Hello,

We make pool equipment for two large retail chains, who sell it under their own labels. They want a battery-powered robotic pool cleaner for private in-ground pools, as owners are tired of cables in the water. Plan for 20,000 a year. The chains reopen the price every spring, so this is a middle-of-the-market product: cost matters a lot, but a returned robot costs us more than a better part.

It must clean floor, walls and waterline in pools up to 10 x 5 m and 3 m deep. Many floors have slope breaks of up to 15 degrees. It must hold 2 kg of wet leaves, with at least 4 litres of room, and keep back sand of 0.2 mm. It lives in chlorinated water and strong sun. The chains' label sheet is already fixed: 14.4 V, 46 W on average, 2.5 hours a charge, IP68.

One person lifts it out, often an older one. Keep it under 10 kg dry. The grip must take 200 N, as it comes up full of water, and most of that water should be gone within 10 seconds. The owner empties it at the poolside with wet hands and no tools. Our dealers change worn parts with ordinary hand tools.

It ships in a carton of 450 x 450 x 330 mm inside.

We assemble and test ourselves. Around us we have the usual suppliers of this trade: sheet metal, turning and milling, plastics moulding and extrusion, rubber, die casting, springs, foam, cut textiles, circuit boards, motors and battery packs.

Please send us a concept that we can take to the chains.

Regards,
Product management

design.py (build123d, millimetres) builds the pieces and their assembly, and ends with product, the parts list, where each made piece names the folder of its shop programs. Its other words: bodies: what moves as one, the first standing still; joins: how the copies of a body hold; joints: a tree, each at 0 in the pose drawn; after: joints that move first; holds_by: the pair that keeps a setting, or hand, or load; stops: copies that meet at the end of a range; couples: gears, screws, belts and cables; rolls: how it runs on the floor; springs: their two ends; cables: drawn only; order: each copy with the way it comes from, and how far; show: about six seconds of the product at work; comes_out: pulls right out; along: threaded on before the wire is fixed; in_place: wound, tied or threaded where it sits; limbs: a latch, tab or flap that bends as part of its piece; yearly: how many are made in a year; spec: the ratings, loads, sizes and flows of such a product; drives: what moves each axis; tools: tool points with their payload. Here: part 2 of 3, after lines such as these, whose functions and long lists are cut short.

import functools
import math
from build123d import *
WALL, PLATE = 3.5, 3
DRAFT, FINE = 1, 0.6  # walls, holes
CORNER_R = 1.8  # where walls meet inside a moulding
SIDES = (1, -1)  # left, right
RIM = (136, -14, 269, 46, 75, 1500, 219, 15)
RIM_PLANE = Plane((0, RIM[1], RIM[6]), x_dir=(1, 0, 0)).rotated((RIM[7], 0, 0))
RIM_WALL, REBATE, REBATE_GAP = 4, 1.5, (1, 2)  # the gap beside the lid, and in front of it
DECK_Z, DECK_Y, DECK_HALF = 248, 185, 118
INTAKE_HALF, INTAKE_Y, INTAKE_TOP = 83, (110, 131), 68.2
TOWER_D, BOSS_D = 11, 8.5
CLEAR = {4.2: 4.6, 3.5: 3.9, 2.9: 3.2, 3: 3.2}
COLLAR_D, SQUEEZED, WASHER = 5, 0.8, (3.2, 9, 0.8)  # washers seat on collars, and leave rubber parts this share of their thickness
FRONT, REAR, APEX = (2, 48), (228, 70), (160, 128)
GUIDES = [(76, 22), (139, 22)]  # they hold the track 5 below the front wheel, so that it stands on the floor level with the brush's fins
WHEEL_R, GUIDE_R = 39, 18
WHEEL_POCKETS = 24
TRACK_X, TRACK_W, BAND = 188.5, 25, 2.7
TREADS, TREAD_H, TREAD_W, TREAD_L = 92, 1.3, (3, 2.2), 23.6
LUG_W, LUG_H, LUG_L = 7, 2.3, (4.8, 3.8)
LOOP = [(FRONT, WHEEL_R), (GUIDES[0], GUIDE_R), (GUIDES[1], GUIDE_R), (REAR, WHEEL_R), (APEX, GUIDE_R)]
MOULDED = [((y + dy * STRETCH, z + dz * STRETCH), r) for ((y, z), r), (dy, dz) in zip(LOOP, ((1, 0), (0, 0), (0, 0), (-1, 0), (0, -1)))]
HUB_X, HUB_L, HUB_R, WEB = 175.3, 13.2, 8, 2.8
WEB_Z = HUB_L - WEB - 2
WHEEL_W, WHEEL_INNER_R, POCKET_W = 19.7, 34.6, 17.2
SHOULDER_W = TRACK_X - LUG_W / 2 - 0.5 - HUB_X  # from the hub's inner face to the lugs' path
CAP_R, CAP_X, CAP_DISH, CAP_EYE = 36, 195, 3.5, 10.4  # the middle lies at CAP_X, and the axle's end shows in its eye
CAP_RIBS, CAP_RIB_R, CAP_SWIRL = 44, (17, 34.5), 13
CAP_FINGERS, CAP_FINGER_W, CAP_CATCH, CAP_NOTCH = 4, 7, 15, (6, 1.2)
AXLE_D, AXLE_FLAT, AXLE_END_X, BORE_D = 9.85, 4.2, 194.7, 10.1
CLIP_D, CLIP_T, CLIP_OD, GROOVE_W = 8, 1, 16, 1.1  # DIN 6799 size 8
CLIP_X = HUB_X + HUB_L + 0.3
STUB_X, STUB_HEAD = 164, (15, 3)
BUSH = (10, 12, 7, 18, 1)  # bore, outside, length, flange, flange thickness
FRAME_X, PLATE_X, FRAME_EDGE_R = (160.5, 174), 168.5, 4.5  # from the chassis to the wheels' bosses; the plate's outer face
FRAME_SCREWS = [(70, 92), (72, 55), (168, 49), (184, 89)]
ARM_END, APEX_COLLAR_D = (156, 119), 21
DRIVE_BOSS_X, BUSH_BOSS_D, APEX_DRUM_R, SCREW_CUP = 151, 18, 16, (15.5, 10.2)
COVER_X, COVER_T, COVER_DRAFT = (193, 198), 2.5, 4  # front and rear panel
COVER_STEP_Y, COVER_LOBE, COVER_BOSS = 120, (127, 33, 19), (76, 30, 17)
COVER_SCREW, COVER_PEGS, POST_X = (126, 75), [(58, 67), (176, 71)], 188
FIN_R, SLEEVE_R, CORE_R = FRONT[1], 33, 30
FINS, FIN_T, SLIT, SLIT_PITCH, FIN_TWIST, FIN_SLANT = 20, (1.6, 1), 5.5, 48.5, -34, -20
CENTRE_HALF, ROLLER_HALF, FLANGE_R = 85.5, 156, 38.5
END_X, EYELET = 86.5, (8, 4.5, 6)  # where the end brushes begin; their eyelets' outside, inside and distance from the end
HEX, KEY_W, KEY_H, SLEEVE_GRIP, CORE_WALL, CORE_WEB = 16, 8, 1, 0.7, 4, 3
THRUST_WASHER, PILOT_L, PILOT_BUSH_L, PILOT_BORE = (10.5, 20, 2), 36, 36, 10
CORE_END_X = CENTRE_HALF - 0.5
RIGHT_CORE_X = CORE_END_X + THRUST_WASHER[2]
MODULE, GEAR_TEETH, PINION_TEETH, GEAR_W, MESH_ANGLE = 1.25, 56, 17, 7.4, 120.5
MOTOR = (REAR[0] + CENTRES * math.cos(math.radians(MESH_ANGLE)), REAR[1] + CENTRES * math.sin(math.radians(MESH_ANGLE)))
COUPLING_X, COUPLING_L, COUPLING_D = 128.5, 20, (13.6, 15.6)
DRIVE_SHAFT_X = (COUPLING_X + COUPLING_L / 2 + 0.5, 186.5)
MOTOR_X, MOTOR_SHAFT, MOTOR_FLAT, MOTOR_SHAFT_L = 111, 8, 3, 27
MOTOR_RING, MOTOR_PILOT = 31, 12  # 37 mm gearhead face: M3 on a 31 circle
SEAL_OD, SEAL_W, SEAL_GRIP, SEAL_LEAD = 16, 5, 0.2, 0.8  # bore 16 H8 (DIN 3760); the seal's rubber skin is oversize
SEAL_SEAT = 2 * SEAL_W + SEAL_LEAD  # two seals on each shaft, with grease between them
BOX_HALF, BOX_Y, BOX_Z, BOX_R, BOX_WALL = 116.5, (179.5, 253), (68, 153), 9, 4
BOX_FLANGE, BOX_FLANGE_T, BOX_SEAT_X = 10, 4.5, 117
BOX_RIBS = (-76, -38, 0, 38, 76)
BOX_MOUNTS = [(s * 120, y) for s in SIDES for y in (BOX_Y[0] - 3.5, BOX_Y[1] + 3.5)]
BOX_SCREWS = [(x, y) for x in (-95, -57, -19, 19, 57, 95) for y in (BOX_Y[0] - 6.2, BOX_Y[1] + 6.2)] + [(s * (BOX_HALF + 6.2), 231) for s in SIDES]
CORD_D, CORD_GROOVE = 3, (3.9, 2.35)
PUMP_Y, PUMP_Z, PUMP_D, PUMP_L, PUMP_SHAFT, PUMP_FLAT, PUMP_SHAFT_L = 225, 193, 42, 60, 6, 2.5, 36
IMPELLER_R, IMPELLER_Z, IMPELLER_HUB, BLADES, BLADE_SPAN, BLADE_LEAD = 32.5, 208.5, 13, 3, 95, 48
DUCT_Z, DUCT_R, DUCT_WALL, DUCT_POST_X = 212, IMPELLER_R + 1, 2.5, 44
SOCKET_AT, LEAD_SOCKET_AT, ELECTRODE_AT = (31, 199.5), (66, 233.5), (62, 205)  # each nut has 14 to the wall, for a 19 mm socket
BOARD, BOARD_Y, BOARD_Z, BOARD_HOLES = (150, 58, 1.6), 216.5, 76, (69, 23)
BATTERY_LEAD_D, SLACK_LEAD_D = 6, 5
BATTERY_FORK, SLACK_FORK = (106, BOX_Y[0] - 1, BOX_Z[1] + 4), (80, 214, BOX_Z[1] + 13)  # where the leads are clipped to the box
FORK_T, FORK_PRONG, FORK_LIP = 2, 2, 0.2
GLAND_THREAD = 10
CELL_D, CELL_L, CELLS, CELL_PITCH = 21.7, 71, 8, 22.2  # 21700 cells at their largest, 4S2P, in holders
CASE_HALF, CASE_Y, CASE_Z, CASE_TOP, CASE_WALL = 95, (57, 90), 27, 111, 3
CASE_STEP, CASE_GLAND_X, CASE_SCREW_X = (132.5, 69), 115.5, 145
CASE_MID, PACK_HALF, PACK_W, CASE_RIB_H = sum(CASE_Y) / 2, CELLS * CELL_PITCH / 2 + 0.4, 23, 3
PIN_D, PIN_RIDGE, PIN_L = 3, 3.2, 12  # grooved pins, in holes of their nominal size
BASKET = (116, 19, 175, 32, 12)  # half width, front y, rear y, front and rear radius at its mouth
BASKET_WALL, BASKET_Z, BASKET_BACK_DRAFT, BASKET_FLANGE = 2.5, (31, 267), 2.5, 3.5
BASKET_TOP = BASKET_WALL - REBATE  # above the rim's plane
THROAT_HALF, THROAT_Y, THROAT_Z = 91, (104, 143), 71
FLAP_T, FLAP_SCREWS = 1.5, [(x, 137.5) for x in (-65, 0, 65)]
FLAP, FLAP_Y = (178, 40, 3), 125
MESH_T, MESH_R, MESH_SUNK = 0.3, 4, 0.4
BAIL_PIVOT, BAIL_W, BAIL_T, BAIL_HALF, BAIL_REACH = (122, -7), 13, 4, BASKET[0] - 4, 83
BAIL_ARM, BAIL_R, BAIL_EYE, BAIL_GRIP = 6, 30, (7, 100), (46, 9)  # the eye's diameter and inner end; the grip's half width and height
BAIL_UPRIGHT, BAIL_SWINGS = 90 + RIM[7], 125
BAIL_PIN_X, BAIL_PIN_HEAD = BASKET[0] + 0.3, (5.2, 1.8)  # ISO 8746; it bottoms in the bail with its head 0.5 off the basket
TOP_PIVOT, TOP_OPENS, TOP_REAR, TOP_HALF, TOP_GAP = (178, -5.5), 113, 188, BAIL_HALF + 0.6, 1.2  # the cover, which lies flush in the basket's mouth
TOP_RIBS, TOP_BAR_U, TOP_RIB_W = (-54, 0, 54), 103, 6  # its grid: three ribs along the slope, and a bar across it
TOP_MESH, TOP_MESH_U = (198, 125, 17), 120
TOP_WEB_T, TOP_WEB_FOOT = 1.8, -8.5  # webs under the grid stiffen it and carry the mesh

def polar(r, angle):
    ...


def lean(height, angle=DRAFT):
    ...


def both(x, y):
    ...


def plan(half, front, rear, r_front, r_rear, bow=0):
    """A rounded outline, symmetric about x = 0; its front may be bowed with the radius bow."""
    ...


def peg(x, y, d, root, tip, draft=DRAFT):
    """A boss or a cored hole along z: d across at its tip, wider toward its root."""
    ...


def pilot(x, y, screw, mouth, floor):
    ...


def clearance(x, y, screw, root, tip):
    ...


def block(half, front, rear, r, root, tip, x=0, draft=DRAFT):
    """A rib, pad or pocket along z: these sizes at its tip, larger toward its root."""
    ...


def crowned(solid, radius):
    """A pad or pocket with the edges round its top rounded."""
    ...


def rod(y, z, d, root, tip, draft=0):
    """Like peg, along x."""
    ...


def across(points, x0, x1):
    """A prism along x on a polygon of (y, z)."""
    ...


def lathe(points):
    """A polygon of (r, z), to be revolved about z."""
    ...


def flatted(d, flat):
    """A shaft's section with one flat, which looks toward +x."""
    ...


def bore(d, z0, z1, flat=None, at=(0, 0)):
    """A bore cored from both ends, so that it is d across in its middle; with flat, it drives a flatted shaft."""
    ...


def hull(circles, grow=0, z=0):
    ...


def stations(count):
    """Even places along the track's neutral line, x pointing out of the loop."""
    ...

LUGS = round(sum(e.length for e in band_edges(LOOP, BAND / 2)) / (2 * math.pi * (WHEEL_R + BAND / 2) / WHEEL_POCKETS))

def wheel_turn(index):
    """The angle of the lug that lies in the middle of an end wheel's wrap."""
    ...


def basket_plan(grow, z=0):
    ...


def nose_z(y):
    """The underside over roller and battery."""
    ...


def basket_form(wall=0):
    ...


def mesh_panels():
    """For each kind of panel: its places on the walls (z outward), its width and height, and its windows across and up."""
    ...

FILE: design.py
def make_basket():
    with BuildPart() as basket:
        add(basket_form())
        add(Solid.extrude(basket_plan(BASKET_FLANGE, 200), (0, 0, 80)).split(RIM_PLANE.offset(-REBATE), Keep.TOP))
        split(bisect_by=RIM_PLANE.offset(BASKET_TOP), keep=Keep.BOTTOM)
        add(basket_form(BASKET_WALL), mode=Mode.SUBTRACT)
        for places, width, height, columns, rows in mesh_panels().values():
            for wall in map(Plane, places):
                with BuildSketch(wall.offset(-MESH_SUNK)):  # the mesh lies in a recess, so that its edges catch nowhere
                    RectangleRounded(width + 0.6, height + 0.6, MESH_R + 0.3)
                extrude(amount=1, mode=Mode.SUBTRACT)
                with BuildSketch(wall.offset(1)):
                    with GridLocations((width - 4) / columns, (height - 4) / rows, columns, rows):
                        RectangleRounded((width - 4) / columns - 6, (height - 4) / rows - 6, 2)
                extrude(amount=BASKET_WALL + 1.5, dir=(-wall.z_dir.X, -wall.z_dir.Y, 0), mode=Mode.SUBTRACT)
        # inlet and the bosses of its flap
        add(block(INTAKE_HALF, *INTAKE_Y, 4, THROAT_Z + 1, THROAT_Z - 3), mode=Mode.SUBTRACT)
        add([peg(x, y, d, THROAT_Z - 1, tip) for x, y in FLAP_SCREWS for d, tip in ((5.8, THROAT_Z - 10.5), (COLLAR_D, FLAP_SEAT))])
        add([pilot(x, y, 2.9, FLAP_SEAT, THROAT_Z - 9) for x, y in FLAP_SCREWS], mode=Mode.SUBTRACT)
        # the pivots of bail and cover, and two ribs on the front wall that the bail rests on
        add([rod(*rim_point(*pivot)[1:], PIN_D + 0.3, -130, 130) for pivot in (BAIL_PIVOT, TOP_PIVOT)], mode=Mode.SUBTRACT)
        _, width, _, columns, _ = mesh_panels()["front"]
        for x, _ in both((width - 4) / columns / 2, 0):
            rib = block(0.7, 0, BASKET[1] + 12, 0, nose_z(0), RIM[6] + 5, x, 0.5) & basket_form(1)
            add(rib.split(RIM_PLANE.offset(BAIL_PIVOT[1] - BAIL_T / 2 - 0.05), Keep.BOTTOM))
    return basket.part


def make_mesh(kind):  # 180 micron polypropylene mesh, which welds to the frame
    _, width, height, _, _ = mesh_panels()[kind]
    with BuildPart() as mesh:
        with BuildSketch():
            RectangleRounded(width, height, MESH_R)
        extrude(amount=MESH_T)
    return mesh.part


def make_front_mesh():
    return make_mesh("front")


def make_rear_mesh():
    return make_mesh("rear")


def make_side_mesh():
    return make_mesh("side")


def make_inlet_flap():  # lifted by the flow; it keeps the dirt in when the pump stops
    with BuildPart() as flap:
        with BuildSketch():
            with Locations((0, FLAP_Y)):
                RectangleRounded(*FLAP)
            with Locations(*FLAP_SCREWS):
                Circle(COLLAR_HOLE / 2, mode=Mode.SUBTRACT)
        extrude(amount=FLAP_T)
    return flap.part


def make_bail():  # lies folded round the basket's cover, with its grip behind the latch
    (eye, eye_x), (grip, high) = BAIL_EYE, BAIL_GRIP
    with BuildPart() as bail:
        for way in SIDES:
            add(block(BAIL_HALF, -BAIL_REACH, 60, BAIL_R, 0, way * BAIL_T / 2))
        add([block(BAIL_HALF - BAIL_ARM, -BAIL_REACH + BAIL_W, 70, BAIL_R - BAIL_ARM, way * BAIL_T, 0) for way in SIDES], mode=Mode.SUBTRACT)
        split(bisect_by=Plane.XZ, keep=Keep.TOP)
        for inset, root, mode in ((0.4, 1, Mode.ADD), (2.9, -BAIL_T, Mode.SUBTRACT)):  # the raised grip, cored from below
            add(crowned(block(grip - inset, inset - BAIL_REACH, BAIL_W - BAIL_REACH - inset, 4.9 - inset, root, high + 0.4 - inset), 1.5), mode=mode)
        for s in SIDES:  # eyes for the pivot pins, whose heads lie just off the basket's outside
            add(rod(0, 0, eye, s * eye_x, s * TOP_HALF))
            add(rod(0, 0, PIN_D, s * (BAIL_PIN_X - PIN_L), s * (BAIL_HALF + 1)), mode=Mode.SUBTRACT)
    return bail.part


def top_outline(inset, w):
    """The cover's outline: narrow inside the bail, and as wide as the mouth behind it, where its shoulders stop the bail."""
    u, up = BAIL_PIVOT[0], BASKET_TOP - BAIL_PIVOT[1]
    along, over = polar(1, BAIL_SWINGS - 90)
    half, front, shoulder, rear = BAIL_HALF - BAIL_ARM - TOP_GAP - inset, u - BAIL_REACH + BAIL_W + TOP_GAP + inset, u + (BAIL_T / 2 + up * over) / along + inset, TOP_REAR - inset
    right = [(half, front), (half, shoulder), (TOP_HALF - inset, shoulder), (TOP_HALF - inset, rear)]
    face = Face(Wire.make_polygon([(x, y, w) for x, y in right] + [(-x, y, w) for x, y in reversed(right)]))
    for row, radius in ((0, BAIL_R - BAIL_ARM - TOP_GAP), (-1, 9)):
        face = face.fillet_2d(radius - inset, face.vertices().group_by(Axis.Y)[row])
    return face


def make_basket_cover():  # keeps the dirt in when the basket is lifted out; its rim rests on the bail's eyes
    under, foot = BASKET_TOP - BASKET_WALL, BAIL_PIVOT[1] + BAIL_EYE[0] / 2 + 0.05
    (u, w), (width, length, radius), lap = TOP_PIVOT, TOP_MESH, 4
    with BuildPart() as cover:
        loft([top_outline(-lean(BASKET_TOP - foot), foot), top_outline(0, BASKET_TOP)], ruled=True)
        loft([top_outline(2, foot), top_outline(2.05, under)], ruled=True, mode=Mode.SUBTRACT)
        with BuildSketch(Plane.XY.offset(under)):  # two rows of four windows
            with Locations((0, TOP_MESH_U)):
                RectangleRounded(width - 2 * lap, length - 2 * lap, radius - lap)
            with Locations(*[(x, TOP_MESH_U) for x in TOP_RIBS]):
                Rectangle(TOP_RIB_W, length, mode=Mode.SUBTRACT)
            with Locations((0, TOP_BAR_U)):
                Rectangle(width, TOP_RIB_W, mode=Mode.SUBTRACT)
        extrude(amount=BASKET_WALL, mode=Mode.SUBTRACT)
        with BuildSketch(Plane.XY.offset(under)):
            with Locations((0, TOP_MESH_U)):
                RectangleRounded(width, length, radius)
                RectangleRounded(width - 2 * TOP_WEB_T, length - 2 * TOP_WEB_T, radius - TOP_WEB_T, mode=Mode.SUBTRACT)
            with Locations(*[(x, TOP_MESH_U) for x in TOP_RIBS]):
                Rectangle(TOP_WEB_T, length - TOP_WEB_T)
            with Locations((0, TOP_BAR_U)):
                Rectangle(width - TOP_WEB_T, TOP_WEB_T)
        extrude(amount=TOP_WEB_FOOT - under, taper=DRAFT)
        for s in SIDES:  # lugs for the hinge pins
            x0, x1, r = s * BAIL_EYE[1], s * (TOP_HALF - 0.3), BAIL_EYE[0] / 2
            add([rod(u, w, 2 * r, x0, x1), across([(u - r, w), (u + r, w), (u + r + 0.1, under + 0.5), (u - r - 0.1, under + 0.5)], x0, x1)])
            add(rod(u, w, PIN_D, s * (BAIL_PIN_X - PIN_L), s * BAIL_PIN_X), mode=Mode.SUBTRACT)
    return cover.part


def make_top_mesh():
    with BuildPart() as mesh:
        with BuildSketch():
            RectangleRounded(*TOP_MESH)
        extrude(amount=MESH_T)
    return mesh.part


# Running gear. Side frames and covers are drawn with x, y, z along the robot's y, z, x; round pieces about z.

# Seats for the bushes and the stub axles: place, diameter at the waist, inner and outer end.
# A bush is captive by its flange and the hub next to it, an axle by its head and its wheel's clip
THRUST_X = FRAME_X[1] + BUSH[4]
STUB_PLACES = (REAR, *GUIDES, APEX)
FRAME_SEATS = [(FRONT, BUSH[1] - 0.16, FRAME_X[0] + 0.5, FRAME_X[1]), (MOTOR, BUSH[1] - 0.26, DRIVE_BOSS_X, FRAME_X[1]), *[(p, AXLE_D - 0.1, STUB_X, THRUST_X) for p in STUB_PLACES]]


def frame_form(wall=0):
    inner, outer = FRAME_X[0], PLATE_X - wall
    rounds = [(FRONT, WHEEL_R), (GUIDES[1], GUIDE_R - 3), (REAR, WHEEL_R), (MOTOR, 14.5), (ARM_END, 10)]
    with BuildPart() as form:
        loft([hull(rounds, -wall, inner), hull(rounds, -wall - lean(outer - inner), outer)], ruled=True)
        fillet(form.faces().sort_by(Axis.Z)[-1].edges(), CORNER_R if wall else FRAME_EDGE_R)
    return form.part


@functools.cache
def make_left_frame():
    inner, outer = FRAME_X
    under, (cup, socket) = PLATE_X - WALL, SCREW_CUP
    with BuildPart() as frame:
        add(frame_form())
        add(frame_form(WALL), mode=Mode.SUBTRACT)
        # a drum on the plate shields the apex roller
        r = APEX_DRUM_R
        drum = lathe([(0, under), (r, under), (r - 0.1, outer - 2), (r - 0.7, outer - 0.5), (r - 1.5, outer), (r - 2.6, outer), (r - 2.8, PLATE_X + 1), (r - 3.8, PLATE_X), (0, PLATE_X)])
        add([Solid.revolve(drum, 360, Axis.Z).moved(Location(APEX)), peg(*APEX, APEX_COLLAR_D, inner, under + 1)])
        add(peg(*APEX, STUB_HEAD[0] + 0.6, inner, STUB_X), mode=Mode.SUBTRACT)
        # bosses for the bushes and the stub axles, ribs between them
        add([peg(*FRONT, BUSH_BOSS_D, under + 1, inner + 0.5), peg(*MOTOR, BUSH_BOSS_D, under + 1, DRIVE_BOSS_X), *[peg(*p, STUB_HEAD[0] + 1, under + 1, STUB_X) for p in STUB_PLACES]])
        add([*[peg(*p, BUSH_BOSS_D, PLATE_X - 1, outer) for p in (FRONT, MOTOR)], *[peg(*p, 2 * HUB_R, PLATE_X - 1, THRUST_X) for p in STUB_PLACES]])
        for a, b in ((FRONT, GUIDES[0]), (GUIDES[0], GUIDES[1]), (GUIDES[1], APEX), (FRONT, APEX), (GUIDES[1], REAR), (MOTOR, REAR)):
            way = Location(a, math.degrees(math.atan2(b[1] - a[1], b[0] - a[0])) - 90)
            add(way * block(0.9, 0, math.dist(a, b), 0, PLATE_X - 1, outer - 1))
        add([bore(d, z0, z1, at=p) for p, d, z0, z1 in FRAME_SEATS], mode=Mode.SUBTRACT)
        # cups that sit on the chassis' bosses
        add([peg(*p, cup, PLATE_X - 1, outer) for p in FRAME_SCREWS])
        add([hole for p in FRAME_SCREWS for hole in (peg(*p, socket, under, outer - WALL), clearance(*p, 4.2, outer - WALL, outer))], mode=Mode.SUBTRACT)
        # posts for the cover
        add([peg(*p, BOSS_D, PLATE_X - 1, POST_X) for p in (COVER_SCREW, *COVER_PEGS)])
        add([pilot(*COVER_SCREW, 3.5, POST_X, outer), *[peg(*p, 3.7, POST_X, outer, FINE) for p in COVER_PEGS]], mode=Mode.SUBTRACT)
        add([peg(*p, BOSS_D - 4, under, outer - 2) for p in (COVER_SCREW, *COVER_PEGS)], mode=Mode.SUBTRACT)
    return frame.part


def make_right_frame():
    with BuildPart() as frame:
        add(make_left_frame().mirror(Plane.XY))
    return frame.part


def rear_panel():
    """The side cover's raised part, which lies over the apex, the pinion and the rear guide roller."""
    y, z, r = COVER_LOBE
    with BuildSketch() as panel:
        Polygon((COVER_STEP_Y, z), (y, z - r), (157, 18), (172, 38), (187, 42), (196, 29), (204, 29), (215, 37), (245, 115), (APEX[0], 155), (COVER_STEP_Y, 155), align=None)
        with Locations((y, z)):
            Circle(r)
        add(hull(LOOP, -1.5), mode=Mode.INTERSECT)
        with Locations(REAR):
            Circle(CAP_R + 1.2, mode=Mode.SUBTRACT)
    return panel.sketch.faces().sort_by(SortBy.AREA)[-1]

@functools.cache
def make_left_cover():
    low, high = COVER_X
    under, step = low - COVER_T, high - low
    y, z, r = COVER_LOBE
    def raised(wall):
        spread = lean(step + COVER_T, 2)
        return [block(20, z, 155, 0, under, high - wall, COVER_STEP_Y + 20 + wall, COVER_DRAFT), peg(y, z, 2 * (r - wall), under, high - wall, COVER_DRAFT), peg(*COVER_BOSS[:2], 2 * (COVER_BOSS[2] - wall - spread), under, high - wall, 2)]
    with BuildPart() as cover:
        with BuildSketch(Plane.XY.offset(under)):  # front panel
            add(hull(LOOP, -LUG_H - 1.5))
            with Locations((25, 0)):
                Rectangle(COVER_STEP_Y + COVER_T - 25, 150, align=(Align.MIN, Align.MIN), mode=Mode.INTERSECT)
            with Locations(FRONT):
                Circle(WHEEL_R + 1.5, mode=Mode.SUBTRACT)
        extrude(amount=COVER_T)
        with BuildPart() as steps:  # the step up to the rear panel, and the round boss
            add(raised(0))
            extrude(hull(LOOP, -LUG_H - 1.5, under), amount=10, dir=(0, 0, 1), mode=Mode.INTERSECT)
            split(bisect_by=Plane.YZ.offset(COVER_STEP_Y + COVER_T), keep=Keep.BOTTOM)
        add(raised(COVER_T), mode=Mode.SUBTRACT)
        fillet(cover.faces().sort_by_distance((*COVER_BOSS[:2], high + 1))[0].edges().filter_by(GeomType.CIRCLE), 1.5)
        extrude(Plane.XY.offset(high - COVER_T) * rear_panel(), amount=COVER_T, dir=(0, 0, 1))
        add([peg(*p, 22, high, high - 0.8, 80) for p in ((APEX[0], APEX[1] - 4), (y + 1, z))], mode=Mode.SUBTRACT)  # shallow dishes
        # one screw in a well holds it, two pegs locate it
        add(peg(*COVER_SCREW, 11, high - 1, POST_X))
        add([peg(*COVER_SCREW, 7.2, high, POST_X + 2), clearance(*COVER_SCREW, 3.5, POST_X, high)], mode=Mode.SUBTRACT)
        for p, panel in zip(COVER_PEGS, COVER_X):
            add([peg(*p, 3.7, panel - 1, POST_X - 6, FINE), block(0.7, p[1] - 4, p[1] + 4, 0, panel - 1, POST_X, p[0])])
    return cover.part


def make_right_cover():
    with BuildPart() as cover:
        add(make_left_cover().mirror(Plane.XY))
    return cover.part


def tooth(root, tip, widths, z=0):
    """A trapezoid that points along x, from root to tip."""
    a, b = widths[0] / 2, widths[1] / 2
    return Face(Wire.make_polygon([(root, -a, z), (tip, -b, z), (tip, b, z), (root, a, z)]))


def make_track():
    with BuildPart() as track:
        with BuildSketch():
            add(hull(MOULDED, BAND))
            add(hull(MOULDED), mode=Mode.SUBTRACT)
        extrude(amount=TRACK_W / 2, both=True)
        with BuildSketch():  # cross ribs
            with Locations(*stations(TREADS)):
                add(tooth(BAND / 2 - 0.3, BAND / 2 + TREAD_H, TREAD_W))
        extrude(amount=TREAD_L / 2, both=True)
        with BuildSketch():  # drive lugs
            with Locations(*stations(LUGS)):
                add(tooth(-BAND / 2 - LUG_H, -BAND / 2 + 0.3, LUG_L[::-1]))
        extrude(amount=LUG_W / 2, both=True)
    return track.part


def pocket(radius, length):
    """The room for one lug, open toward z = 0."""
    def ring(z, g):
        return tooth(radius - LUG_H - 0.2 - g, radius + 1, (LUG_L[1] + 0.7 + 2 * g, LUG_L[0] + 1.4 + 2 * g), z).outer_wire()
    return Solid.make_loft([ring(0, lean(length, 0.6)), ring(length, 0)], ruled=True)


def spokes(count, reach, root, tip):
    return [Rotation(0, 0, 360 * k / count) * block(0.8, HUB_R - 1, reach, 0, root, tip) for k in range(count)]


def keyed_bore(length):
    return bore(AXLE_D + 0.15, 0, length, AXLE_FLAT + 0.1)


def wheel_profile(inboard):
    """Hub, web and rim; inboard is the rim's outline on the frame's side. A bead in the rim holds the cap."""
    web, r, rim = WEB_Z, WHEEL_INNER_R, inboard[0][0] - 0.15
    roots = [(HUB_R + 0.2, web), (rim, web), (r - 0.1, web + WEB)]
    profile = lathe([(0, 0), (HUB_R, 0), *roots[:2], *inboard, (WHEEL_R, WHEEL_W), (r, WHEEL_W), (r - 0.45, WHEEL_W - 1.6),
                     (r - 0.5, CAP_CATCH + 0.5), (r, CAP_CATCH), roots[2], (HUB_R + 0.1, web + WEB), (HUB_R, HUB_L), (0, HUB_L)])
    for (x, z), radius in zip(roots, (WEB / 2, WEB / 2, 0.9)):
        profile = profile.fillet_2d(radius, profile.vertices().sort_by_distance((x, 0, z))[:1])
    return profile


def make_wheel():  # the rear wheel drives the track; its gear lies under the track's inner edge
    root = MODULE * (GEAR_TEETH / 2 - 1.25)
    rim, land = root - 2.8, root + 2.25 * MODULE + 0.05
    with BuildPart() as wheel:
        revolve(wheel_profile([(rim, 0), (root - 1, 0), (root - 1, GEAR_W + 0.5), (land, GEAR_W + 0.5), (land + 0.1, SHOULDER_W), (WHEEL_R - 0.11, SHOULDER_W)]), Axis.Z)
        with BuildSketch():
            add(involute(GEAR_TEETH))
            Circle(root - 1.5, mode=Mode.SUBTRACT)
        extrude(amount=GEAR_W + 0.5)
        add(spokes(6, rim + 0.5, HUB_L - WEB - 1, 1.5))
        with PolarLocations(0, WHEEL_POCKETS):
            add(pocket(WHEEL_R, POCKET_W), mode=Mode.SUBTRACT)
        add(bore(BORE_D, 0, HUB_L), mode=Mode.SUBTRACT)
    return wheel.part


def make_roller_wheel():  # each front wheel turns its part of the roller by the flat on the shaft
    with BuildPart() as wheel:
        revolve(wheel_profile([(WHEEL_INNER_R - 0.25, 0), (WHEEL_R - 0.2, 0)]), Axis.Z)
        add(spokes(6, WHEEL_INNER_R + 0.5, HUB_L - WEB - 1, 1.5))
        with PolarLocations(0, WHEEL_POCKETS):
            add(pocket(WHEEL_R, POCKET_W), mode=Mode.SUBTRACT)
        add(keyed_bore(HUB_L), mode=Mode.SUBTRACT)
    return wheel.part


def dish(r):
    """The height of the cap's hollow face."""
    return CAP_X - HUB_X + CAP_DISH * ((r - CAP_EYE / 2) / (CAP_R - 1 - CAP_EYE / 2)) ** 2


def make_wheel_cap():
    eye, r, t = CAP_EYE / 2, WHEEL_INNER_R, 1.8
    rim, root = dish(CAP_R - 1), dish(r - 2) - t
    with BuildPart() as cap:
        with BuildSketch(Plane.XZ):
            with BuildLine():
                ThreePointArc(*[(x, dish(x)) for x in (eye, CAP_R / 2, CAP_R - 1)])
                RadiusArc((CAP_R - 1, rim), (CAP_R, rim - 1), 1.05)
                Polyline((CAP_R, rim - 1), (CAP_R, WHEEL_W), (r - 0.6, WHEEL_W), (r - 0.65, WHEEL_W - 2.5), (r - 1.9, WHEEL_W - 2.5), (r - 2, root))
                ThreePointArc(*[(x, dish(x) - t) for x in (r - 2, CAP_R / 2, eye)])
                Line((eye, dish(eye) - t), (eye, dish(eye)))
            make_face()
        revolve(axis=Axis.Z)
        # four fingers snap behind the wheel's bead, with a 45 degree return; a blade in the notch prises it off
        finger = lathe([(r - 1.95, root + 0.5), (r - 1.85, CAP_CATCH - 2.8), (r - 0.9, CAP_CATCH - 2.8), (r - 0.1, CAP_CATCH - 0.6), (r - 0.1, CAP_CATCH), (r - 0.62, CAP_CATCH + 0.52), (r - 0.6, root + 0.5)])
        finger = Solid.revolve(finger, 360, Axis.Z) & block(5, -CAP_FINGER_W / 2, CAP_FINGER_W / 2, 0, rim, CAP_CATCH - 3, r)
        with PolarLocations(0, CAP_FINGERS):
            add(block(2.3, -CAP_FINGER_W / 2 - 1.2, CAP_FINGER_W / 2 + 1.2, 0, CAP_CATCH, WHEEL_W, r - 1), mode=Mode.SUBTRACT)
            add(finger)
        width, height = CAP_NOTCH
        add(Rotation(0, 0, 180 / CAP_FINGERS) * block(1.5, -width / 2, width / 2, 0, WHEEL_W - 0.5, WHEEL_W + height, r + 1), mode=Mode.SUBTRACT)
        # round ribs swirl out toward the rim
        rings = []
        for share in (0, 1 / 3, 2 / 3, 1):
            x = CAP_RIB_R[0] + share * (CAP_RIB_R[1] - CAP_RIB_R[0])
            z, half, high = dish(x), 0.058 * x, 0.15 + 0.3 * share
            crest = Edge.make_three_point_arc((x, -half, z - 0.3), (x, 0, z + high), (x, half, z - 0.3))
            rings.append(Rotation(0, 0, CAP_SWIRL * share ** 2) * Wire([crest, Edge.make_line(crest @ 1, crest @ 0)]))
        with PolarLocations(0, CAP_RIBS):
            add(Solid.make_loft(rings))
    return cap.part


def make_guide_roller():  # its shoulder carries the band and keeps the lugs from running inward, its lower step carries the lugs
    step, low = SHOULDER_W, GUIDE_R - LUG_H - 0.05
    with BuildPart() as roller:
        revolve(lathe([(0, 0), (HUB_R, 0), (HUB_R + 0.2, HUB_L - WEB), (low - 2.5, HUB_L - WEB), (low - 2.4, step - 2.5), (GUIDE_R - 2.7, step - 2.5), (GUIDE_R - 2.6, 0.7), (GUIDE_R, 0.7),
                       (GUIDE_R - 0.1, step), (low, step), (low - 0.1, HUB_L), (0, HUB_L)]), Axis.Z)
        add(bore(BORE_D, 0, HUB_L), mode=Mode.SUBTRACT)
    return roller.part


def involute(teeth):
    """A spur gear's outline, one tooth on +x, with 0.15 of backlash."""
    pitch = MODULE * teeth / 2
    base, root, tip = pitch * math.cos(math.radians(20)), pitch - 1.25 * MODULE, pitch + MODULE
    def half_angle(r):
        a = math.acos(base / max(r, base))
        return math.degrees((math.pi * MODULE / 2 - 0.15) / (2 * pitch) + math.tan(math.radians(20)) - math.radians(20) - math.tan(a) + a)
    radii = (max(base, root), (max(base, root) + pitch) / 2, pitch, (pitch + tip) / 2, tip)
    edges = []
    for k in range(teeth):
        at = 360 * k / teeth
        up, down = [polar(r, at - half_angle(r)) for r in radii], [polar(r, at + half_angle(r)) for r in reversed(radii)]
        foot, next_foot = polar(root, at + half_angle(root)), polar(root, at + 360 / teeth - half_angle(root))
        edges += [Edge.make_spline(up), Edge.make_line(up[-1], down[0]), Edge.make_spline(down), Edge.make_line(foot, next_foot)]
        if base > root:
            edges += [Edge.make_line(down[-1], foot), Edge.make_line(polar(root, at - half_angle(root)), up[0])]
    return Face(Wire(edges))


def make_pinion():  # on the drive shaft's flat, between its shoulder and a clip
    with BuildPart() as pinion:
        extrude(involute(PINION_TEETH), amount=GEAR_W, dir=(0, 0, 1))
        add(keyed_bore(GEAR_W), mode=Mode.SUBTRACT)
    return pinion.part


def make_coupling():  # a loose sleeve on the flats of motor shaft and drive shaft, which takes up their offset
    middle, (small, large) = COUPLING_L / 2, COUPLING_D
    with BuildPart() as coupling:
        add([peg(0, 0, small, middle, 0), peg(0, 0, large, COUPLING_L, middle - 2)])
        for d, flat, mouth in ((MOTOR_SHAFT, MOTOR_FLAT, 0), (AXLE_D, AXLE_FLAT, COUPLING_L)):
            rings = ((mouth, 0.5), (mouth + (middle - mouth) / 25, 0.1 + lean(middle, FINE)), (middle, 0.1))
            loft([Plane.XY.offset(z) * flatted(d + 2 * g, flat + g) for z, g in rings], ruled=True, mode=Mode.SUBTRACT)
    return coupling.part


def shaft_profile(start, end, grooves):
    """A round shaft along z with chamfered ends and a groove for an E-clip at each given place."""
    r = AXLE_D / 2
    cuts = [p for z in grooves for p in ((r, z - 0.05), (CLIP_D / 2, z - 0.05), (CLIP_D / 2, z + GROOVE_W - 0.05), (r, z + GROOVE_W - 0.05))]
    return lathe([(0, start), (r - 0.5, start), (r, start + 0.5), *cuts, (r, end - 0.5), (r - 0.5, end), (0, end)])


def flat_cut(z0, z1):
    return Solid.make_box(3, 12, z1 - z0, Plane((AXLE_FLAT, -6, z0)))


SHAFT_CLIP_X, PINION_CLIP_X = DRIVE_BOSS_X - BUSH[4] - 0.2 - CLIP_T, HUB_X + GEAR_W + 0.2


def make_drive_shaft():
    start, end = DRIVE_SHAFT_X
    with BuildPart() as shaft:
        revolve(shaft_profile(start, end, (SHAFT_CLIP_X, PINION_CLIP_X)), Axis.Z)
        add([flat_cut(start, SHAFT_CLIP_X + CLIP_T / 2), flat_cut(HUB_X, end)], mode=Mode.SUBTRACT)
    return shaft.part


def make_stub_axle():
    with BuildPart() as axle:
        revolve(shaft_profile(-1, AXLE_END_X - STUB_X, (CLIP_X - STUB_X,)), Axis.Z)
        Cylinder(STUB_HEAD[0] / 2, STUB_HEAD[1], align=(Align.CENTER, Align.CENTER, Align.MAX))
        fillet(axle.faces().sort_by(Axis.Z)[0].edges(), 0.5)
    return axle.part


HEX_HALF, HEX_END_X = ROLLER_HALF + 3.6, PILOT_BUSH_L + 0.3 - CORE_END_X


def roller_shaft(start, shoulder):
    """Hexagon bar from the shoulder to the side frame, with a journal, a flat and a groove for the front wheel."""
    with BuildPart() as shaft:
        revolve(shaft_profile(start, AXLE_END_X, (CLIP_X,)), Axis.Z)
        with BuildSketch(Plane.XY.offset(shoulder)):
            RegularPolygon(HEX / 2, 6, major_radius=False)
        extrude(amount=HEX_HALF - shoulder)
        add(flat_cut(HUB_X, AXLE_END_X), mode=Mode.SUBTRACT)
    return shaft.part


def make_roller_shaft():  # turns the left and the centre brush; the two solid shafts are also the ballast, which lies low and holds the brush down
    r = HEX / 2
    with BuildPart() as shaft:
        add(roller_shaft(HEX_END_X, HEX_END_X))
        revolve(lathe([(0, HEX_END_X), (r - 0.5, HEX_END_X), (r + 2, HEX_END_X + 2.5), (r + 2, AXLE_END_X + 1), (0, AXLE_END_X + 1)]), Axis.Z, mode=Mode.INTERSECT)  # leads it into the core
    return shaft.part


def make_right_shaft():  # turns the right brush, and carries the long core on its pilot
    return roller_shaft(RIGHT_CORE_X - PILOT_L, RIGHT_CORE_X)


def make_pilot_bush():
    with BuildPart() as bush:
        with BuildSketch():
            RegularPolygon(HEX / 2, 6, major_radius=False)
            Circle(PILOT_BORE / 2, mode=Mode.SUBTRACT)
        extrude(amount=PILOT_BUSH_L)
    return bush.part


def core_section():
    """A tube with a hexagon hub, four webs and four keys."""
    with BuildSketch() as shape:
        Circle(CORE_R)
        Circle(CORE_R - CORE_WALL, mode=Mode.SUBTRACT)
        Circle(HEX / 2 + CORE_WALL)
        Rectangle(2 * CORE_R - 1, CORE_WEB)
        Rectangle(CORE_WEB, 2 * CORE_R - 1)
        fillet([v for v in shape.vertices() if abs(min(abs(v.X), abs(v.Y)) - CORE_WEB / 2) < 0.01], CORE_WALL / 2)
        with PolarLocations(CORE_R, 4, 45):
            Rectangle(2 * KEY_H - 0.2, KEY_W - 0.2)
        RegularPolygon(HEX / 2 + 0.1, 6, major_radius=False, mode=Mode.SUBTRACT)
        with PolarLocations(HEX / 2 - 0.3, 6):  # round reliefs for the shaft's corners
            Circle(CORNER_R, mode=Mode.SUBTRACT)
    return shape.sketch


def make_roller_core():  # extruded
    with BuildPart() as core:
        extrude(Plane.XY.offset(-CORE_END_X) * core_section(), amount=CORE_END_X + ROLLER_HALF)
    return core.part


def make_right_core():  # moulded, with draft toward both ends
    half = (ROLLER_HALF - RIGHT_CORE_X) / 2
    with BuildPart() as core:
        extrude(Plane.XY.offset(RIGHT_CORE_X + half) * core_section(), amount=half, taper=FINE)
        mirror(about=Plane.XY.offset(RIGHT_CORE_X + half))
    return core.part


def make_roller_flange():  # keeps the brushes on the core, and dirt out of the bearing
    with BuildPart() as flange:
        revolve(lathe([(0, 0), (FLANGE_R, 0), (FLANGE_R, 1.6), (FLANGE_R - 1, 2.6), (HEX / 2 + 4.5, 2.6), (HEX / 2 + 4, HEX_HALF - ROLLER_HALF), (0, HEX_HALF - ROLLER_HALF)]), Axis.Z)
        with BuildSketch():
            RegularPolygon(HEX / 2 + 0.1, 6, major_radius=False)
            with PolarLocations(20, 4, 45):  # lets the air out of the core
                Circle(4)
        extrude(amount=5, taper=-DRAFT, mode=Mode.SUBTRACT)
    return flange.part


def sleeve():
    with BuildSketch() as ring:
        Circle(SLEEVE_R)
        Circle(CORE_R - SLEEVE_GRIP, mode=Mode.SUBTRACT)  # it is stretched onto the core
        with PolarLocations(CORE_R, 4, 45):
            Rectangle(2 * KEY_H, KEY_W, mode=Mode.SUBTRACT)
    return ring.sketch


def fin(angle, z):
    return Rotation(0, 0, angle) * tooth(SLEEVE_R - 0.8, FIN_R, FIN_T, z)


def make_centre_brush():
    with BuildPart() as brush:
        extrude(sleeve(), amount=CENTRE_HALF, both=True)
        flaps = []
        for k in range(FINS):  # the slits move on from row to row
            for n in range(-3, 2):
                start = (n + k % 4 / 4) * SLIT_PITCH + 12.5
                z0, z1 = max(start + SLIT / 2, -CENTRE_HALF), min(start + SLIT_PITCH - SLIT / 2, CENTRE_HALF)
                if z1 - z0 > 4:
                    flaps.append(Solid.extrude(fin(360 * k / FINS, z0), (0, 0, z1 - z0)))
        add(flaps)
    return brush.part


@functools.cache
def make_left_brush():
    length = ROLLER_HALF - END_X
    with BuildPart() as brush:
        extrude(sleeve(), amount=length)
        flaps = []
        for k in range(FINS):  # slanted fins sweep the dirt inward, toward the intake, as the robot drives forward
            slit = length * (0.32, 0.58, 0.42, 0.62)[k % 4]
            for z0, z1 in ((0, slit - SLIT / 2), (slit + SLIT / 2, length)):
                middle, span = (z0 + z1) / 2, (z1 - z0 - 1) / math.cos(math.radians(FIN_SLANT))
                flap = Solid.extrude(tooth(SLEEVE_R - 2, FIN_R + 0.5, FIN_T, -span / 2), (0, 0, span))
                flaps.append(Rotation(0, 0, 360 * k / FINS - FIN_TWIST * middle / length) * Location((0, 0, middle), (FIN_SLANT, 0, 0)) * flap)
        add(flaps)
        add(peg(0, 0, 2 * FIN_R, -1, length + 1, 0), mode=Mode.INTERSECT)
        outside, inside, margin = EYELET  # an eyelet between two fins at each end
        for z in (margin, length - margin):
            place = Rotation(0, 0, -180 / FINS - FIN_TWIST * z / length) * Location((SLEEVE_R, 0, z), (0, 90, 0))
            add(place * peg(0, 0, outside, -1, 0.6))
            add(place * peg(0, 0, inside, 1, -1), mode=Mode.SUBTRACT)
    return brush.part


def make_right_brush():
    with BuildPart() as brush:
        add(make_left_brush().mirror(Plane.XY))
    return brush.part


# Motor box, pump and battery

def box_plan(grow, r=None):
    r = r or BOX_R + grow
    return plan(BOX_HALF + grow, BOX_Y[0] - grow, BOX_Y[1] + grow, r, r)


def box_form(wall=0):
    foot, top = BOX_Z[0], BOX_Z[1] - wall
    with BuildPart() as form:
        loft([Plane.XY.offset(foot) * box_plan(-wall), Plane.XY.offset(top) * box_plan(-wall - lean(top - foot))], ruled=True)
        fillet(form.faces().sort_by(Axis.Z)[-1].edges(), 2 if wall else 4)
        add(peg(0, PUMP_Y, PUMP_D + 2 + 2 * (BOX_WALL - wall), top - 5, PUMP_Z + BOX_WALL - wall, FINE))
        if wall:  # two flat lands for each gear motor
            fillet(form.faces().sort_by(Axis.Z)[-1].edges(), 0.9)
            for s in SIDES:
                side = [(MOTOR_X + 3, MOTOR[1] - 14), (MOTOR_X, MOTOR[1] - 14), (MOTOR_X, MOTOR[1] + 14), (MOTOR_X - 0.4, top + 1), (MOTOR_X + 3, top + 1)]
                add([Solid.extrude(Face(Wire.make_polygon([(s * x, MOTOR[0] + y - 2.5, z) for x, z in side])), (0, 5, 0)) for y, _ in motor_screws()[:2]], mode=Mode.SUBTRACT)
    return form.part


def motor_screws():
    return [polar(MOTOR_RING / 2, 45 + 90 * k) for k in range(4)]


def seal_bore():
    """The seat of two shaft seals, with a 20 degree lead-in."""
    r = SEAL_OD / 2
    return Solid.revolve(lathe([(0, 0), (r, 0), (r, 2 * SEAL_W), (r + lean(SEAL_LEAD, 20), SEAL_SEAT), (0, SEAL_SEAT)]), 360, Axis.Z)


def lead_fork(d, foot, z):
    """A rib with an eye at the height z, for a lead that runs along y. The lead is pressed in from above, past two lips."""
    top, throat = z + d / 2 + 2, d / 2 - FORK_LIP
    with BuildPart() as fork:
        add(block(d / 2 + FORK_PRONG, -FORK_T / 2, FORK_T / 2, 0, foot, top, draft=FINE))
        with BuildSketch(Plane.XZ):
            with Locations((0, z)):
                Circle(d / 2)
                Rectangle(2 * throat, d, align=(Align.CENTER, Align.MIN))
            Polygon(*both(throat, z + d / 3)[::-1], *both(d / 2 + FORK_PRONG / 2, top), align=None)
        extrude(amount=2 * FORK_T, both=True, mode=Mode.SUBTRACT)
    return fork.part


def make_motor_box():
    foot, top = BOX_Z
    turret, flange = PUMP_Z + BOX_WALL, foot + BOX_FLANGE_T
    with BuildPart() as box:
        add(box_form())
        extrude(Plane.XY.offset(foot) * box_plan(BOX_FLANGE, 10), amount=BOX_FLANGE_T, dir=(0, 0, 1), taper=DRAFT)
        fillet(box.faces().filter_by(Plane.XY).sort_by(Axis.Z)[1].inner_wires()[0].edges(), 2)
        r = PUMP_D / 2 + 1 + BOX_WALL + lean(turret - top, FINE)  # a cove round the turret's foot, as far as the flat top reaches
        cove = Edge.make_three_point_arc((r + 2.4, 0, top - 0.1), (r + 0.6, 0, top + 0.6), (r - 0.2, 0, top + 2.4))
        cove = Face(Wire([cove, *Wire.make_polygon([cove @ 1, (r - 0.2, 0, top - 0.1), cove @ 0], close=False).edges()]))
        add(Location((0, PUMP_Y), 130) * Solid.revolve(cove, 280, Axis.Z))
        add([peg(x, y, 6.6, flange - 1, foot + 13) for x, y in BOX_SCREWS])
        for y, way in zip(BOX_Y, (-1, 1)):  # ribs against the water's pressure
            rings = [(flange - 1, 1.5, 6), (top - 12, 0.75, 0.5)]
            add([Solid.make_loft([Wire.make_polygon([(x - t, y - 2.5 * way, z), (x + t, y - 2.5 * way, z), (x + t, y + h * way, z), (x - t, y + h * way, z)]) for z, t, h in rings], ruled=True) for x in BOX_RIBS])
        # seal housings, seats for the motors' screws, posts for the duct
        for s in SIDES:
            add([rod(*MOTOR, SEAL_OD + 6, s * (MOTOR_X + 2), s * (BOX_SEAT_X + SEAL_SEAT), DRAFT), *[rod(MOTOR[0] + y, MOTOR[1] + z, 7, s * (MOTOR_X + 2), s * BOX_SEAT_X) for y, z in motor_screws()]])
        add([peg(0, PUMP_Y, SEAL_OD + 6, turret - 1, turret + SEAL_SEAT), *[peg(x, y, TOWER_D, top - 1, DUCT_Z) for x, y in both(DUCT_POST_X, PUMP_Y)]])
        # forks that keep the battery lead out of the basket's way, and the two slack leads away from the impeller
        add(Location(BATTERY_FORK[:2], 90) * lead_fork(BATTERY_LEAD_D, flange - 1, BATTERY_FORK[2]))
        add([Location(p) * lead_fork(SLACK_LEAD_D, top - 1, SLACK_FORK[2]) for p in both(*SLACK_FORK[:2])])
        add(box_form(BOX_WALL), mode=Mode.SUBTRACT)
        for s in SIDES:
            add([rod(*MOTOR, MOTOR_PILOT + 0.1, s * BOX_SEAT_X, s * MOTOR_X, FINE), on_axle(s, BOX_SEAT_X, MOTOR) * seal_bore()], mode=Mode.SUBTRACT)
            add([rod(MOTOR[0] + y, MOTOR[1] + z, CLEAR[3], s * BOX_SEAT_X, s * MOTOR_X, FINE) for y, z in motor_screws()], mode=Mode.SUBTRACT)
            add([peg(s * DUCT_POST_X, PUMP_Y, TOWER_D - 4.6, top - BOX_WALL - 1, DUCT_Z - 14), pilot(s * DUCT_POST_X, PUMP_Y, 3.5, DUCT_Z, DUCT_Z - 11.5)], mode=Mode.SUBTRACT)
        add([peg(0, PUMP_Y, MOTOR_PILOT + 0.1, PUMP_Z, turret, FINE), upright((0, PUMP_Y), turret) * seal_bore(), *[clearance(x, PUMP_Y + y, 3, PUMP_Z, turret) for x, y in motor_screws()]], mode=Mode.SUBTRACT)
        add([peg(*p, d, top - BOX_WALL, top, FINE) for p, d in (*[(p, 16.2) for p in BOX_SOCKETS], *[(e, CLEAR[3]) for e in both(*ELECTRODE_AT)])], mode=Mode.SUBTRACT)
        # the O-ring's groove, and the flange's holes
        width, depth = CORD_GROOVE
        groove = Plane.XY.offset(foot) * (box_plan(width / 2) - box_plan(-width / 2)).face()
        add(crowned(Solid.extrude(groove, (0, 0, depth)), 0.6), mode=Mode.SUBTRACT)
        add([pilot(x, y, 3.5, foot, foot + 11) for x, y in BOX_SCREWS] + [clearance(x, y, 4.2, foot, flange) for x, y in BOX_MOUNTS], mode=Mode.SUBTRACT)
    return box.part


def board_holes():
    return [(x, y) for s in SIDES for x, y in both(BOARD_HOLES[0], s * BOARD_HOLES[1])]


def make_box_cover():
    top = BOX_Z[0]
    with BuildPart() as cover:
        extrude(Plane.XY.offset(top) * box_plan(BOX_FLANGE, 10), amount=BOX_WALL, dir=(0, 0, -1), taper=DRAFT)
        with BuildSketch(Plane.XY.offset(top)):  # a lip that centres it and stays the walls, and cross ribs
            add(box_plan(-BOX_WALL - 0.3))
            add(box_plan(-BOX_WALL - 2.3), mode=Mode.SUBTRACT)
            with Locations(*[(x, sum(BOX_Y) / 2) for x in (-90, -45, 0, 45, 90)]):
                Rectangle(2, BOX_Y[1] - BOX_Y[0] - 2 * BOX_WALL - 2)
        extrude(amount=2.5)
        add([peg(x, BOARD_Y + y, 6.5, top - 1, BOARD_Z) for x, y in board_holes()])
        add([pilot(x, BOARD_Y + y, 2.9, BOARD_Z, top - 0.8) for x, y in board_holes()], mode=Mode.SUBTRACT)
        add([clearance(*p, d, top - BOX_WALL, top) for d, places in ((3.5, BOX_SCREWS), (4.2, BOX_MOUNTS)) for p in places], mode=Mode.SUBTRACT)
    return cover.part


def make_controller():
    with BuildPart() as board:
        with BuildSketch():
            Rectangle(*BOARD[:2])
            with Locations(*board_holes()):
                Circle(1.6, mode=Mode.SUBTRACT)
        extrude(amount=BOARD[2])
    return board.part


BLADE_FOOT, BLADE_T = 7, 2.2
IMPELLER_H = PUMP_Z + PUMP_SHAFT_L - IMPELLER_Z + PLATE


def blade_height(angle):
    return BLADE_FOOT + BLADE_LEAD * angle / 360


def make_impeller():  # turns anticlockwise, seen from above, and throws the water up
    def rib(share):
        z, t = blade_height(share * BLADE_SPAN), BLADE_T * (1 - 0.55 * (2 * share - 1) ** 2)
        return Rotation(0, 0, -share * BLADE_SPAN) * lathe([(5, z - t * 0.7), (IMPELLER_R, z - t / 2), (IMPELLER_R, z + t / 2), (5, z + t * 0.7)]).outer_wire()
    with BuildPart() as impeller:
        add(peg(0, 0, IMPELLER_HUB, 0, IMPELLER_H, 0.5))
        chamfer(impeller.faces().sort_by(Axis.Z)[-1].edges(), 1)
        with PolarLocations(0, BLADES):
            add(Solid.make_loft([rib(k / 6) for k in range(7)]))
        deep = IMPELLER_H - PLATE
        loft([Plane.XY.offset(z) * flatted(PUMP_SHAFT + 0.04 + 2 * g, PUMP_FLAT + 0.02 + g) for z, g in ((0, lean(deep, FINE)), (deep, 0))], ruled=True, mode=Mode.SUBTRACT)
        add(clearance(0, 0, 3, deep, IMPELLER_H), mode=Mode.SUBTRACT)
    return impeller.part


def make_duct():
    height = DECK_Z - 0.5 - DUCT_Z
    with BuildPart() as duct:
        with BuildSketch():
            add(hull([((-DUCT_POST_X, 0), 6), ((0, 0), DUCT_R + 6), ((DUCT_POST_X, 0), 6), ((0, 0.001), DUCT_R + 6)]))
        extrude(amount=PLATE)
        add(peg(0, 0, 2 * (DUCT_R + DUCT_WALL), 1, height, 0.6))
        add([peg(0, 0, 2 * DUCT_R - 0.4, 0, height, 0.6), peg(0, 0, 2 * DUCT_R, 0, 2.5, 45)], mode=Mode.SUBTRACT)
        with Locations(*both(DUCT_POST_X, 0)):
            Hole(CLEAR[3.5] / 2)
    return duct.part


def case_form(wall=0):
    front, rear, step_x = CASE_Y[0] + wall, CASE_Y[1] - wall, CASE_STEP[0] - wall
    def part(x0, x1, top):
        g = lean(top - CASE_Z, 0.6)
        return crowned(block((x1 - x0) / 2 - g, front + g, rear - g, 5.9 - wall - g, CASE_Z, top, (x0 + x1) / 2, 0.6), CORNER_R + CASE_WALL - wall - 0.2)
    with BuildPart() as form:
        add([part(wall - CASE_HALF, CASE_HALF - wall, CASE_TOP - wall), part(-step_x, step_x, CASE_STEP[1] - wall)])
    return form.part


def make_battery_case():  # its low ends reach out to both screws; one takes the lead's gland, the other a relief valve
    with BuildPart() as case:
        add(case_form())
        add(case_form(CASE_WALL), mode=Mode.SUBTRACT)
        add([peg(x, y, 12.2, CASE_STEP[1], CASE_STEP[1] - CASE_WALL, 0) for x, y in both(CASE_GLAND_X, CASE_MID)], mode=Mode.SUBTRACT)
    return case.part


def make_battery_base():  # welded to the case; two screws hold the battery to the chassis from outside
    with BuildPart() as base:
        with BuildSketch(Plane.XY.offset(CASE_Z)):
            with Locations((0, CASE_MID)):
                RectangleRounded(2 * CASE_SCREW_X + 16, CASE_Y[1] - CASE_Y[0] + 2, 6)
            with Locations(*both(CASE_SCREW_X, CASE_MID)):
                Circle(CLEAR[4.2] / 2, mode=Mode.SUBTRACT)
        extrude(amount=-PLATE)
        with BuildSketch(Plane.XY.offset(CASE_Z)):  # a tongue that locates the case
            with Locations((0, CASE_MID)):
                for g, mode in ((CASE_WALL + 0.15, Mode.ADD), (CASE_WALL + 1.55, Mode.SUBTRACT)):
                    RectangleRounded(2 * CASE_STEP[0] - 2 * g, CASE_Y[1] - CASE_Y[0] - 2 * g, 6.2 - g, mode=mode)
        extrude(amount=2.5)
        add([block(0.8, CASE_MID - 8, CASE_MID + 8, 0, CASE_Z - 1, CASE_Z + 9, s * (PACK_HALF + 1.3)) for s in SIDES])  # hold the cells
        for y in (CASE_Y[0] + CASE_WALL / 2, CASE_Y[1] - CASE_WALL / 2):  # ribs under the case's walls stiffen the ends
            add(block(CASE_SCREW_X + 2, y - 1, y + 1, 0, CASE_Z - PLATE + 0.5, CASE_Z - PLATE - CASE_RIB_H, draft=5))
    return base.part


# Bought parts

ON_FACE, UNDER_FACE = (Align.CENTER, Align.CENTER, Align.MIN), (Align.CENTER, Align.CENTER, Align.MAX)


def make_screw(d, length, pointed=True):
    """A pan-head screw with a cross recess."""
    head, height = (0.95 * d, 0.83 * d) if pointed else (2.8, 2.4)
    tip = (0.1 * d, 0.8 * d) if pointed else (0.38 * d, 0.12 * d)
    with BuildPart() as screw:
        revolve(lathe([(0, -length), (tip[0], -length), (d / 2, tip[1] - length), (d / 2, 0), (head, 0), (head, 0.55 * height), (0.62 * head, height), (0, height)]), Axis.Z)
        with BuildSketch(Plane.XY.offset(height)):
            Rectangle(d, 0.22 * d)
            Rectangle(0.22 * d, d)
        extrude(amount=-0.55 * height, mode=Mode.SUBTRACT)
    return screw.part


def make_nut(flats, height, bore):
    with BuildPart() as nut:
        with BuildSketch():
            RegularPolygon(flats / 2, 6, major_radius=False)
            Circle(bore / 2, mode=Mode.SUBTRACT)
        extrude(amount=height)
    return nut.part


def make_pin(length):
    """Grooves, pressed into half of its length, throw up the three ridges that grip."""
    with BuildPart() as pin:
        Cylinder(PIN_D / 2, length, align=ON_FACE)
        chamfer(pin.edges().filter_by(GeomType.CIRCLE), 0.3)
        with BuildSketch(Plane.XY.offset(0.5)):
            with PolarLocations(PIN_RIDGE / 2 - 0.2, 3):
                Circle(0.2)
        extrude(amount=length / 2 - 1.2)
    return pin.part

def make_headed_pin():
    """A round-headed grooved pin; its shank points to -z."""
    head, height = BAIL_PIN_HEAD
    with BuildPart() as pin:
        revolve(lathe([(0, -PIN_L), (PIN_D / 2 - 0.3, -PIN_L), (PIN_D / 2, 0.9 - PIN_L), (PIN_D / 2, 0), (head / 2, 0), (0.45 * head, 0.5 * height), (0.25 * head, 0.9 * height), (0, height)]), Axis.Z)
        with BuildSketch(Plane.XY.offset(-0.5)):
            with PolarLocations(PIN_RIDGE / 2 - 0.2, 3):
                Circle(0.2)
        extrude(amount=1.5 - PIN_L)
    return pin.part


def make_washer(bore, outside, t):
    with BuildPart() as washer:
        Cylinder(outside / 2, t, align=ON_FACE)
        Hole(bore / 2)
    return washer.part


def make_clip():
    groove, t, outside = CLIP_D, CLIP_T, CLIP_OD
    gap, flare = 0.41 * groove, 0.62 * groove
    with BuildPart() as clip:
        with BuildSketch():
            Circle(outside / 2)
            Circle(groove / 2, mode=Mode.SUBTRACT)
            Polygon((0, -gap), (0, gap), (-gap, gap), (-outside / 2 - 1, flare), (-outside / 2 - 1, -flare), (-gap, -gap), align=None, mode=Mode.SUBTRACT)
        extrude(amount=t)
    return clip.part


def make_bush():
    bore, outside, length, flange, t = BUSH
    with BuildPart() as bush:
        revolve(lathe([(bore / 2, t - length), (outside / 2 - 0.4, t - length), (outside / 2, t - length + 0.7), (outside / 2, 0), (flange / 2, 0), (flange / 2, t), (bore / 2 + 0.3, t), (bore / 2, t - 0.3)]), Axis.Z)
    return bush.part


def make_seal(shaft):
    """A lip seal; its sprung side faces the water at +z."""
    r, out, w = shaft / 2, (SEAL_OD + SEAL_GRIP) / 2, SEAL_W
    with BuildPart() as seal:
        revolve(lathe([(out - 0.3, 0), (out, 0.7), (out, w), (out - 1.2, w), (out - 1.2, 1.5), (r + 1.9, 1.5), (r + 2.3, w - 1.5), (r + 1.6, w - 0.4), (r, 0.72 * w), (r + 1.2, 1.5), (r + 1.3, 0)]), Axis.Z)
    return seal.part


def make_box_seal():
    with BuildPart() as ring:
        path = box_plan(0).outer_wire()
        with BuildSketch(Plane(path @ 0, z_dir=path % 0)):
            Circle(CORD_D / 2)
        sweep(path=path)
    return ring.part


MOTOR_L = 86


def make_gear_motor():
    with BuildPart() as motor:
        revolve(lathe([(0, -MOTOR_L), (7, -MOTOR_L), (7, -MOTOR_L + 7), (16.5, -MOTOR_L + 7), (16.5, -MOTOR_L + 8.6), (6, -MOTOR_L + 8.6), (6, -MOTOR_L + 12), (16, -MOTOR_L + 12), (17.9, -MOTOR_L + 14),
                       (17.9, -24), (18.5, -24), (18.5, 0), (MOTOR_PILOT / 2, 0), (MOTOR_PILOT / 2, 3), (0, 3)]), Axis.Z)
        with Locations((0, 11.5, -MOTOR_L + 7)):
            Box(15, 6, 6, align=UNDER_FACE)  # keyed plug: two motor leads, four for the Hall sensors
        add([peg(0, 0, MOTOR_SHAFT + 0.06, 3, -12, 0), *[peg(x, y, 3, 0, -5, 0) for x, y in motor_screws()]], mode=Mode.SUBTRACT)
    return motor.part


def make_motor_shaft(d, flat, length, flat_from, tapped=False):
    with BuildPart() as shaft:
        add(peg(0, 0, d, -11.9, length, 0))
        chamfer(shaft.faces().sort_by(Axis.Z)[-1].edges(), 0.4)
        add(Solid.make_box(3, d, length, Plane((flat, -d / 2, flat_from))), mode=Mode.SUBTRACT)
        if tapped:
            add(peg(0, 0, 3, length, length - 9, 0), mode=Mode.SUBTRACT)
    return shaft.part


def make_pump_motor():
    with BuildPart() as motor:
        revolve(lathe([(0, -PUMP_L), (PUMP_D / 2 - 2, -PUMP_L), (PUMP_D / 2, -PUMP_L + 2), (PUMP_D / 2, 0), (MOTOR_PILOT / 2, 0), (MOTOR_PILOT / 2, 2), (0, 2)]), Axis.Z)
        with Locations((0, 11, -PUMP_L)):
            Box(14, 6, 5, align=UNDER_FACE)  # keyed plug: supply, speed input and tacho
        add([peg(0, 0, PUMP_SHAFT + 0.06, 2, -12, 0), *[peg(x, y, 3, 0, -7, 0) for x, y in motor_screws()]], mode=Mode.SUBTRACT)
    return motor.part


PACK_H = CASE_TOP - CASE_WALL - CASE_Z


def make_cell_pack():
    pad, cup = 3, 6
    with BuildPart() as pack:
        Box(2 * PACK_HALF, PACK_W, pad + cup, align=ON_FACE)  # lower holder, on a foam pad
        with Locations((0, 0, pad)):
            with GridLocations(CELL_PITCH, 0, CELLS, 1):
                Cylinder(CELL_D / 2, CELL_L, align=ON_FACE)
        with Locations((0, 0, PACK_H)):
            Box(2 * PACK_HALF, PACK_W, PACK_H - pad - CELL_L + cup, align=UNDER_FACE)  # upper holder, with the protection board
        chamfer(pack.faces().sort_by(Axis.Z)[-1].edges(), 1)
    return pack.part


def make_relief_valve():
    """An umbrella valve under a cap: the water holds it shut, gas from a failing cell opens it."""
    with BuildPart() as valve:
        revolve(lathe([(3.5, -GLAND_THREAD), (6, -GLAND_THREAD), (6, 0), (8, 0), (8, 6), (7, 7), (0, 7), (0, 0), (3.5, 0)]), Axis.Z)
        with Locations((0, 0, 1)):
            add(make_nut(17, 4, 10))
    return valve.part


def make_gland():
    with BuildPart() as gland:
        revolve(lathe([(3, -GLAND_THREAD), (6, -GLAND_THREAD), (6, 0), (7.4, 0), (7.4, 16), (5.5, 21), (3, 21)]), Axis.Z)
        for z, h in ((1, 4), (6, 7)):
            with Locations((0, 0, z)):
                add(make_nut(15, h, 10))
    return gland.part


def make_socket():
    """A moulded nylon panel socket with an M16 barrel, with its own sealing ring under the flange, and flats for an 18 mm spanner."""
    with BuildPart() as socket:
        revolve(lathe([(0, -19), (4, -19), (4, -15), (8, -15), (8, 0), (10, 0), (10, 4), (6, 4), (6, -5), (4.1, -5), (4.1, 3.5), (0, 3.5)]), Axis.Z)
        with Locations(*[(s * 10, 0, 1) for s in SIDES]):
            Box(2, 20, 3, align=ON_FACE, mode=Mode.SUBTRACT)
    return socket.part


def make_plug():  # 14 across, so that it passes a panel nut and its hole
    with BuildPart() as plug:
        revolve(lathe([(4.2, -4.5), (6, -4.5), (6, 4), (7, 4), (7, 14), (6.5, 15), (6.5, 27), (4.5, 34), (3, 34), (3, 4), (4.2, 4)]), Axis.Z)
    return plug.part


def make_socket_cap():
    with BuildPart() as cap:
        revolve(lathe([(4.4, -3), (6, -3), (6, 4), (9, 4), (9, 8), (8, 9), (0, 9), (0, 4), (4.4, 4)]), Axis.Z)
        with Locations((0, 0, 5)):
            with PolarLocations(9.4, 12):  # flutes for wet fingers
                Cylinder(1.2, 4, align=ON_FACE, mode=Mode.SUBTRACT)
    return cap.part


def make_button_body():
    with BuildPart() as body:
        revolve(lathe([(0, -26), (7, -26), (7, -15), (8, -15), (8, 0), (9, 0), (9, 1.2), (8.2, 2), (6.1, 2), (6.1, -3), (0, -3)]), Axis.Z)
    return body.part


def make_button():
    with BuildPart() as button:
        add(peg(0, 0, 12, -0.5, 2.3, 0))
    return button.part


def make_grommet():
    with BuildPart() as grommet:
        revolve(lathe([(3, -2), (10.5, -2), (10.5, 0), (9, 0), (9, WALL), (10.5, WALL), (10.5, WALL + 1.5), (3, WALL + 1.5)]), Axis.Z)
    return grommet.part


# Places

def on_axle(side, x, at, turn=0, inward=False):
    """On the axle at (y, z), x out from the middle; the piece's z points outward, and its x lies at the angle turn."""
    return Location(Plane((side * x, *at), x_dir=(0, *polar(1, turn)), z_dir=(-side if inward else side, 0, 0)))


def upright(at, z):
    return Location((*at, z))


def hanging(at, z):
    return Location((*at, z), (180, 0, 0))


def on_rim(u, w, x=0):
    return RIM_PLANE.location * Location((x, u, w))


def rim_point(u, w):
    return list(RIM_PLANE.from_local_coords((0, u, w)))


RATIO = GEAR_TEETH / PINION_TEETH
ROLLER_TURN, WHEEL_TURN = wheel_turn(0) - 5 * 360 / WHEEL_POCKETS, wheel_turn(3)
PINION_TURN = MESH_ANGLE + 180 + 180 / PINION_TEETH - RATIO * (WHEEL_TURN - MESH_ANGLE)
STUBS = [(s, at) for s in SIDES for at in STUB_PLACES]
BOX_TOP, BOX_UNDER, BOX_BASE = BOX_Z[1], BOX_Z[1] - BOX_WALL, BOX_Z[0] - BOX_WALL
BOX_SOCKETS = [SOCKET_AT, *both(*LEAD_SOCKET_AT)]  # battery, button, charger
COLLAR_HOLE, FLAP_SEAT = COLLAR_D + 0.2, THROAT_Z + SQUEEZED * FLAP_T
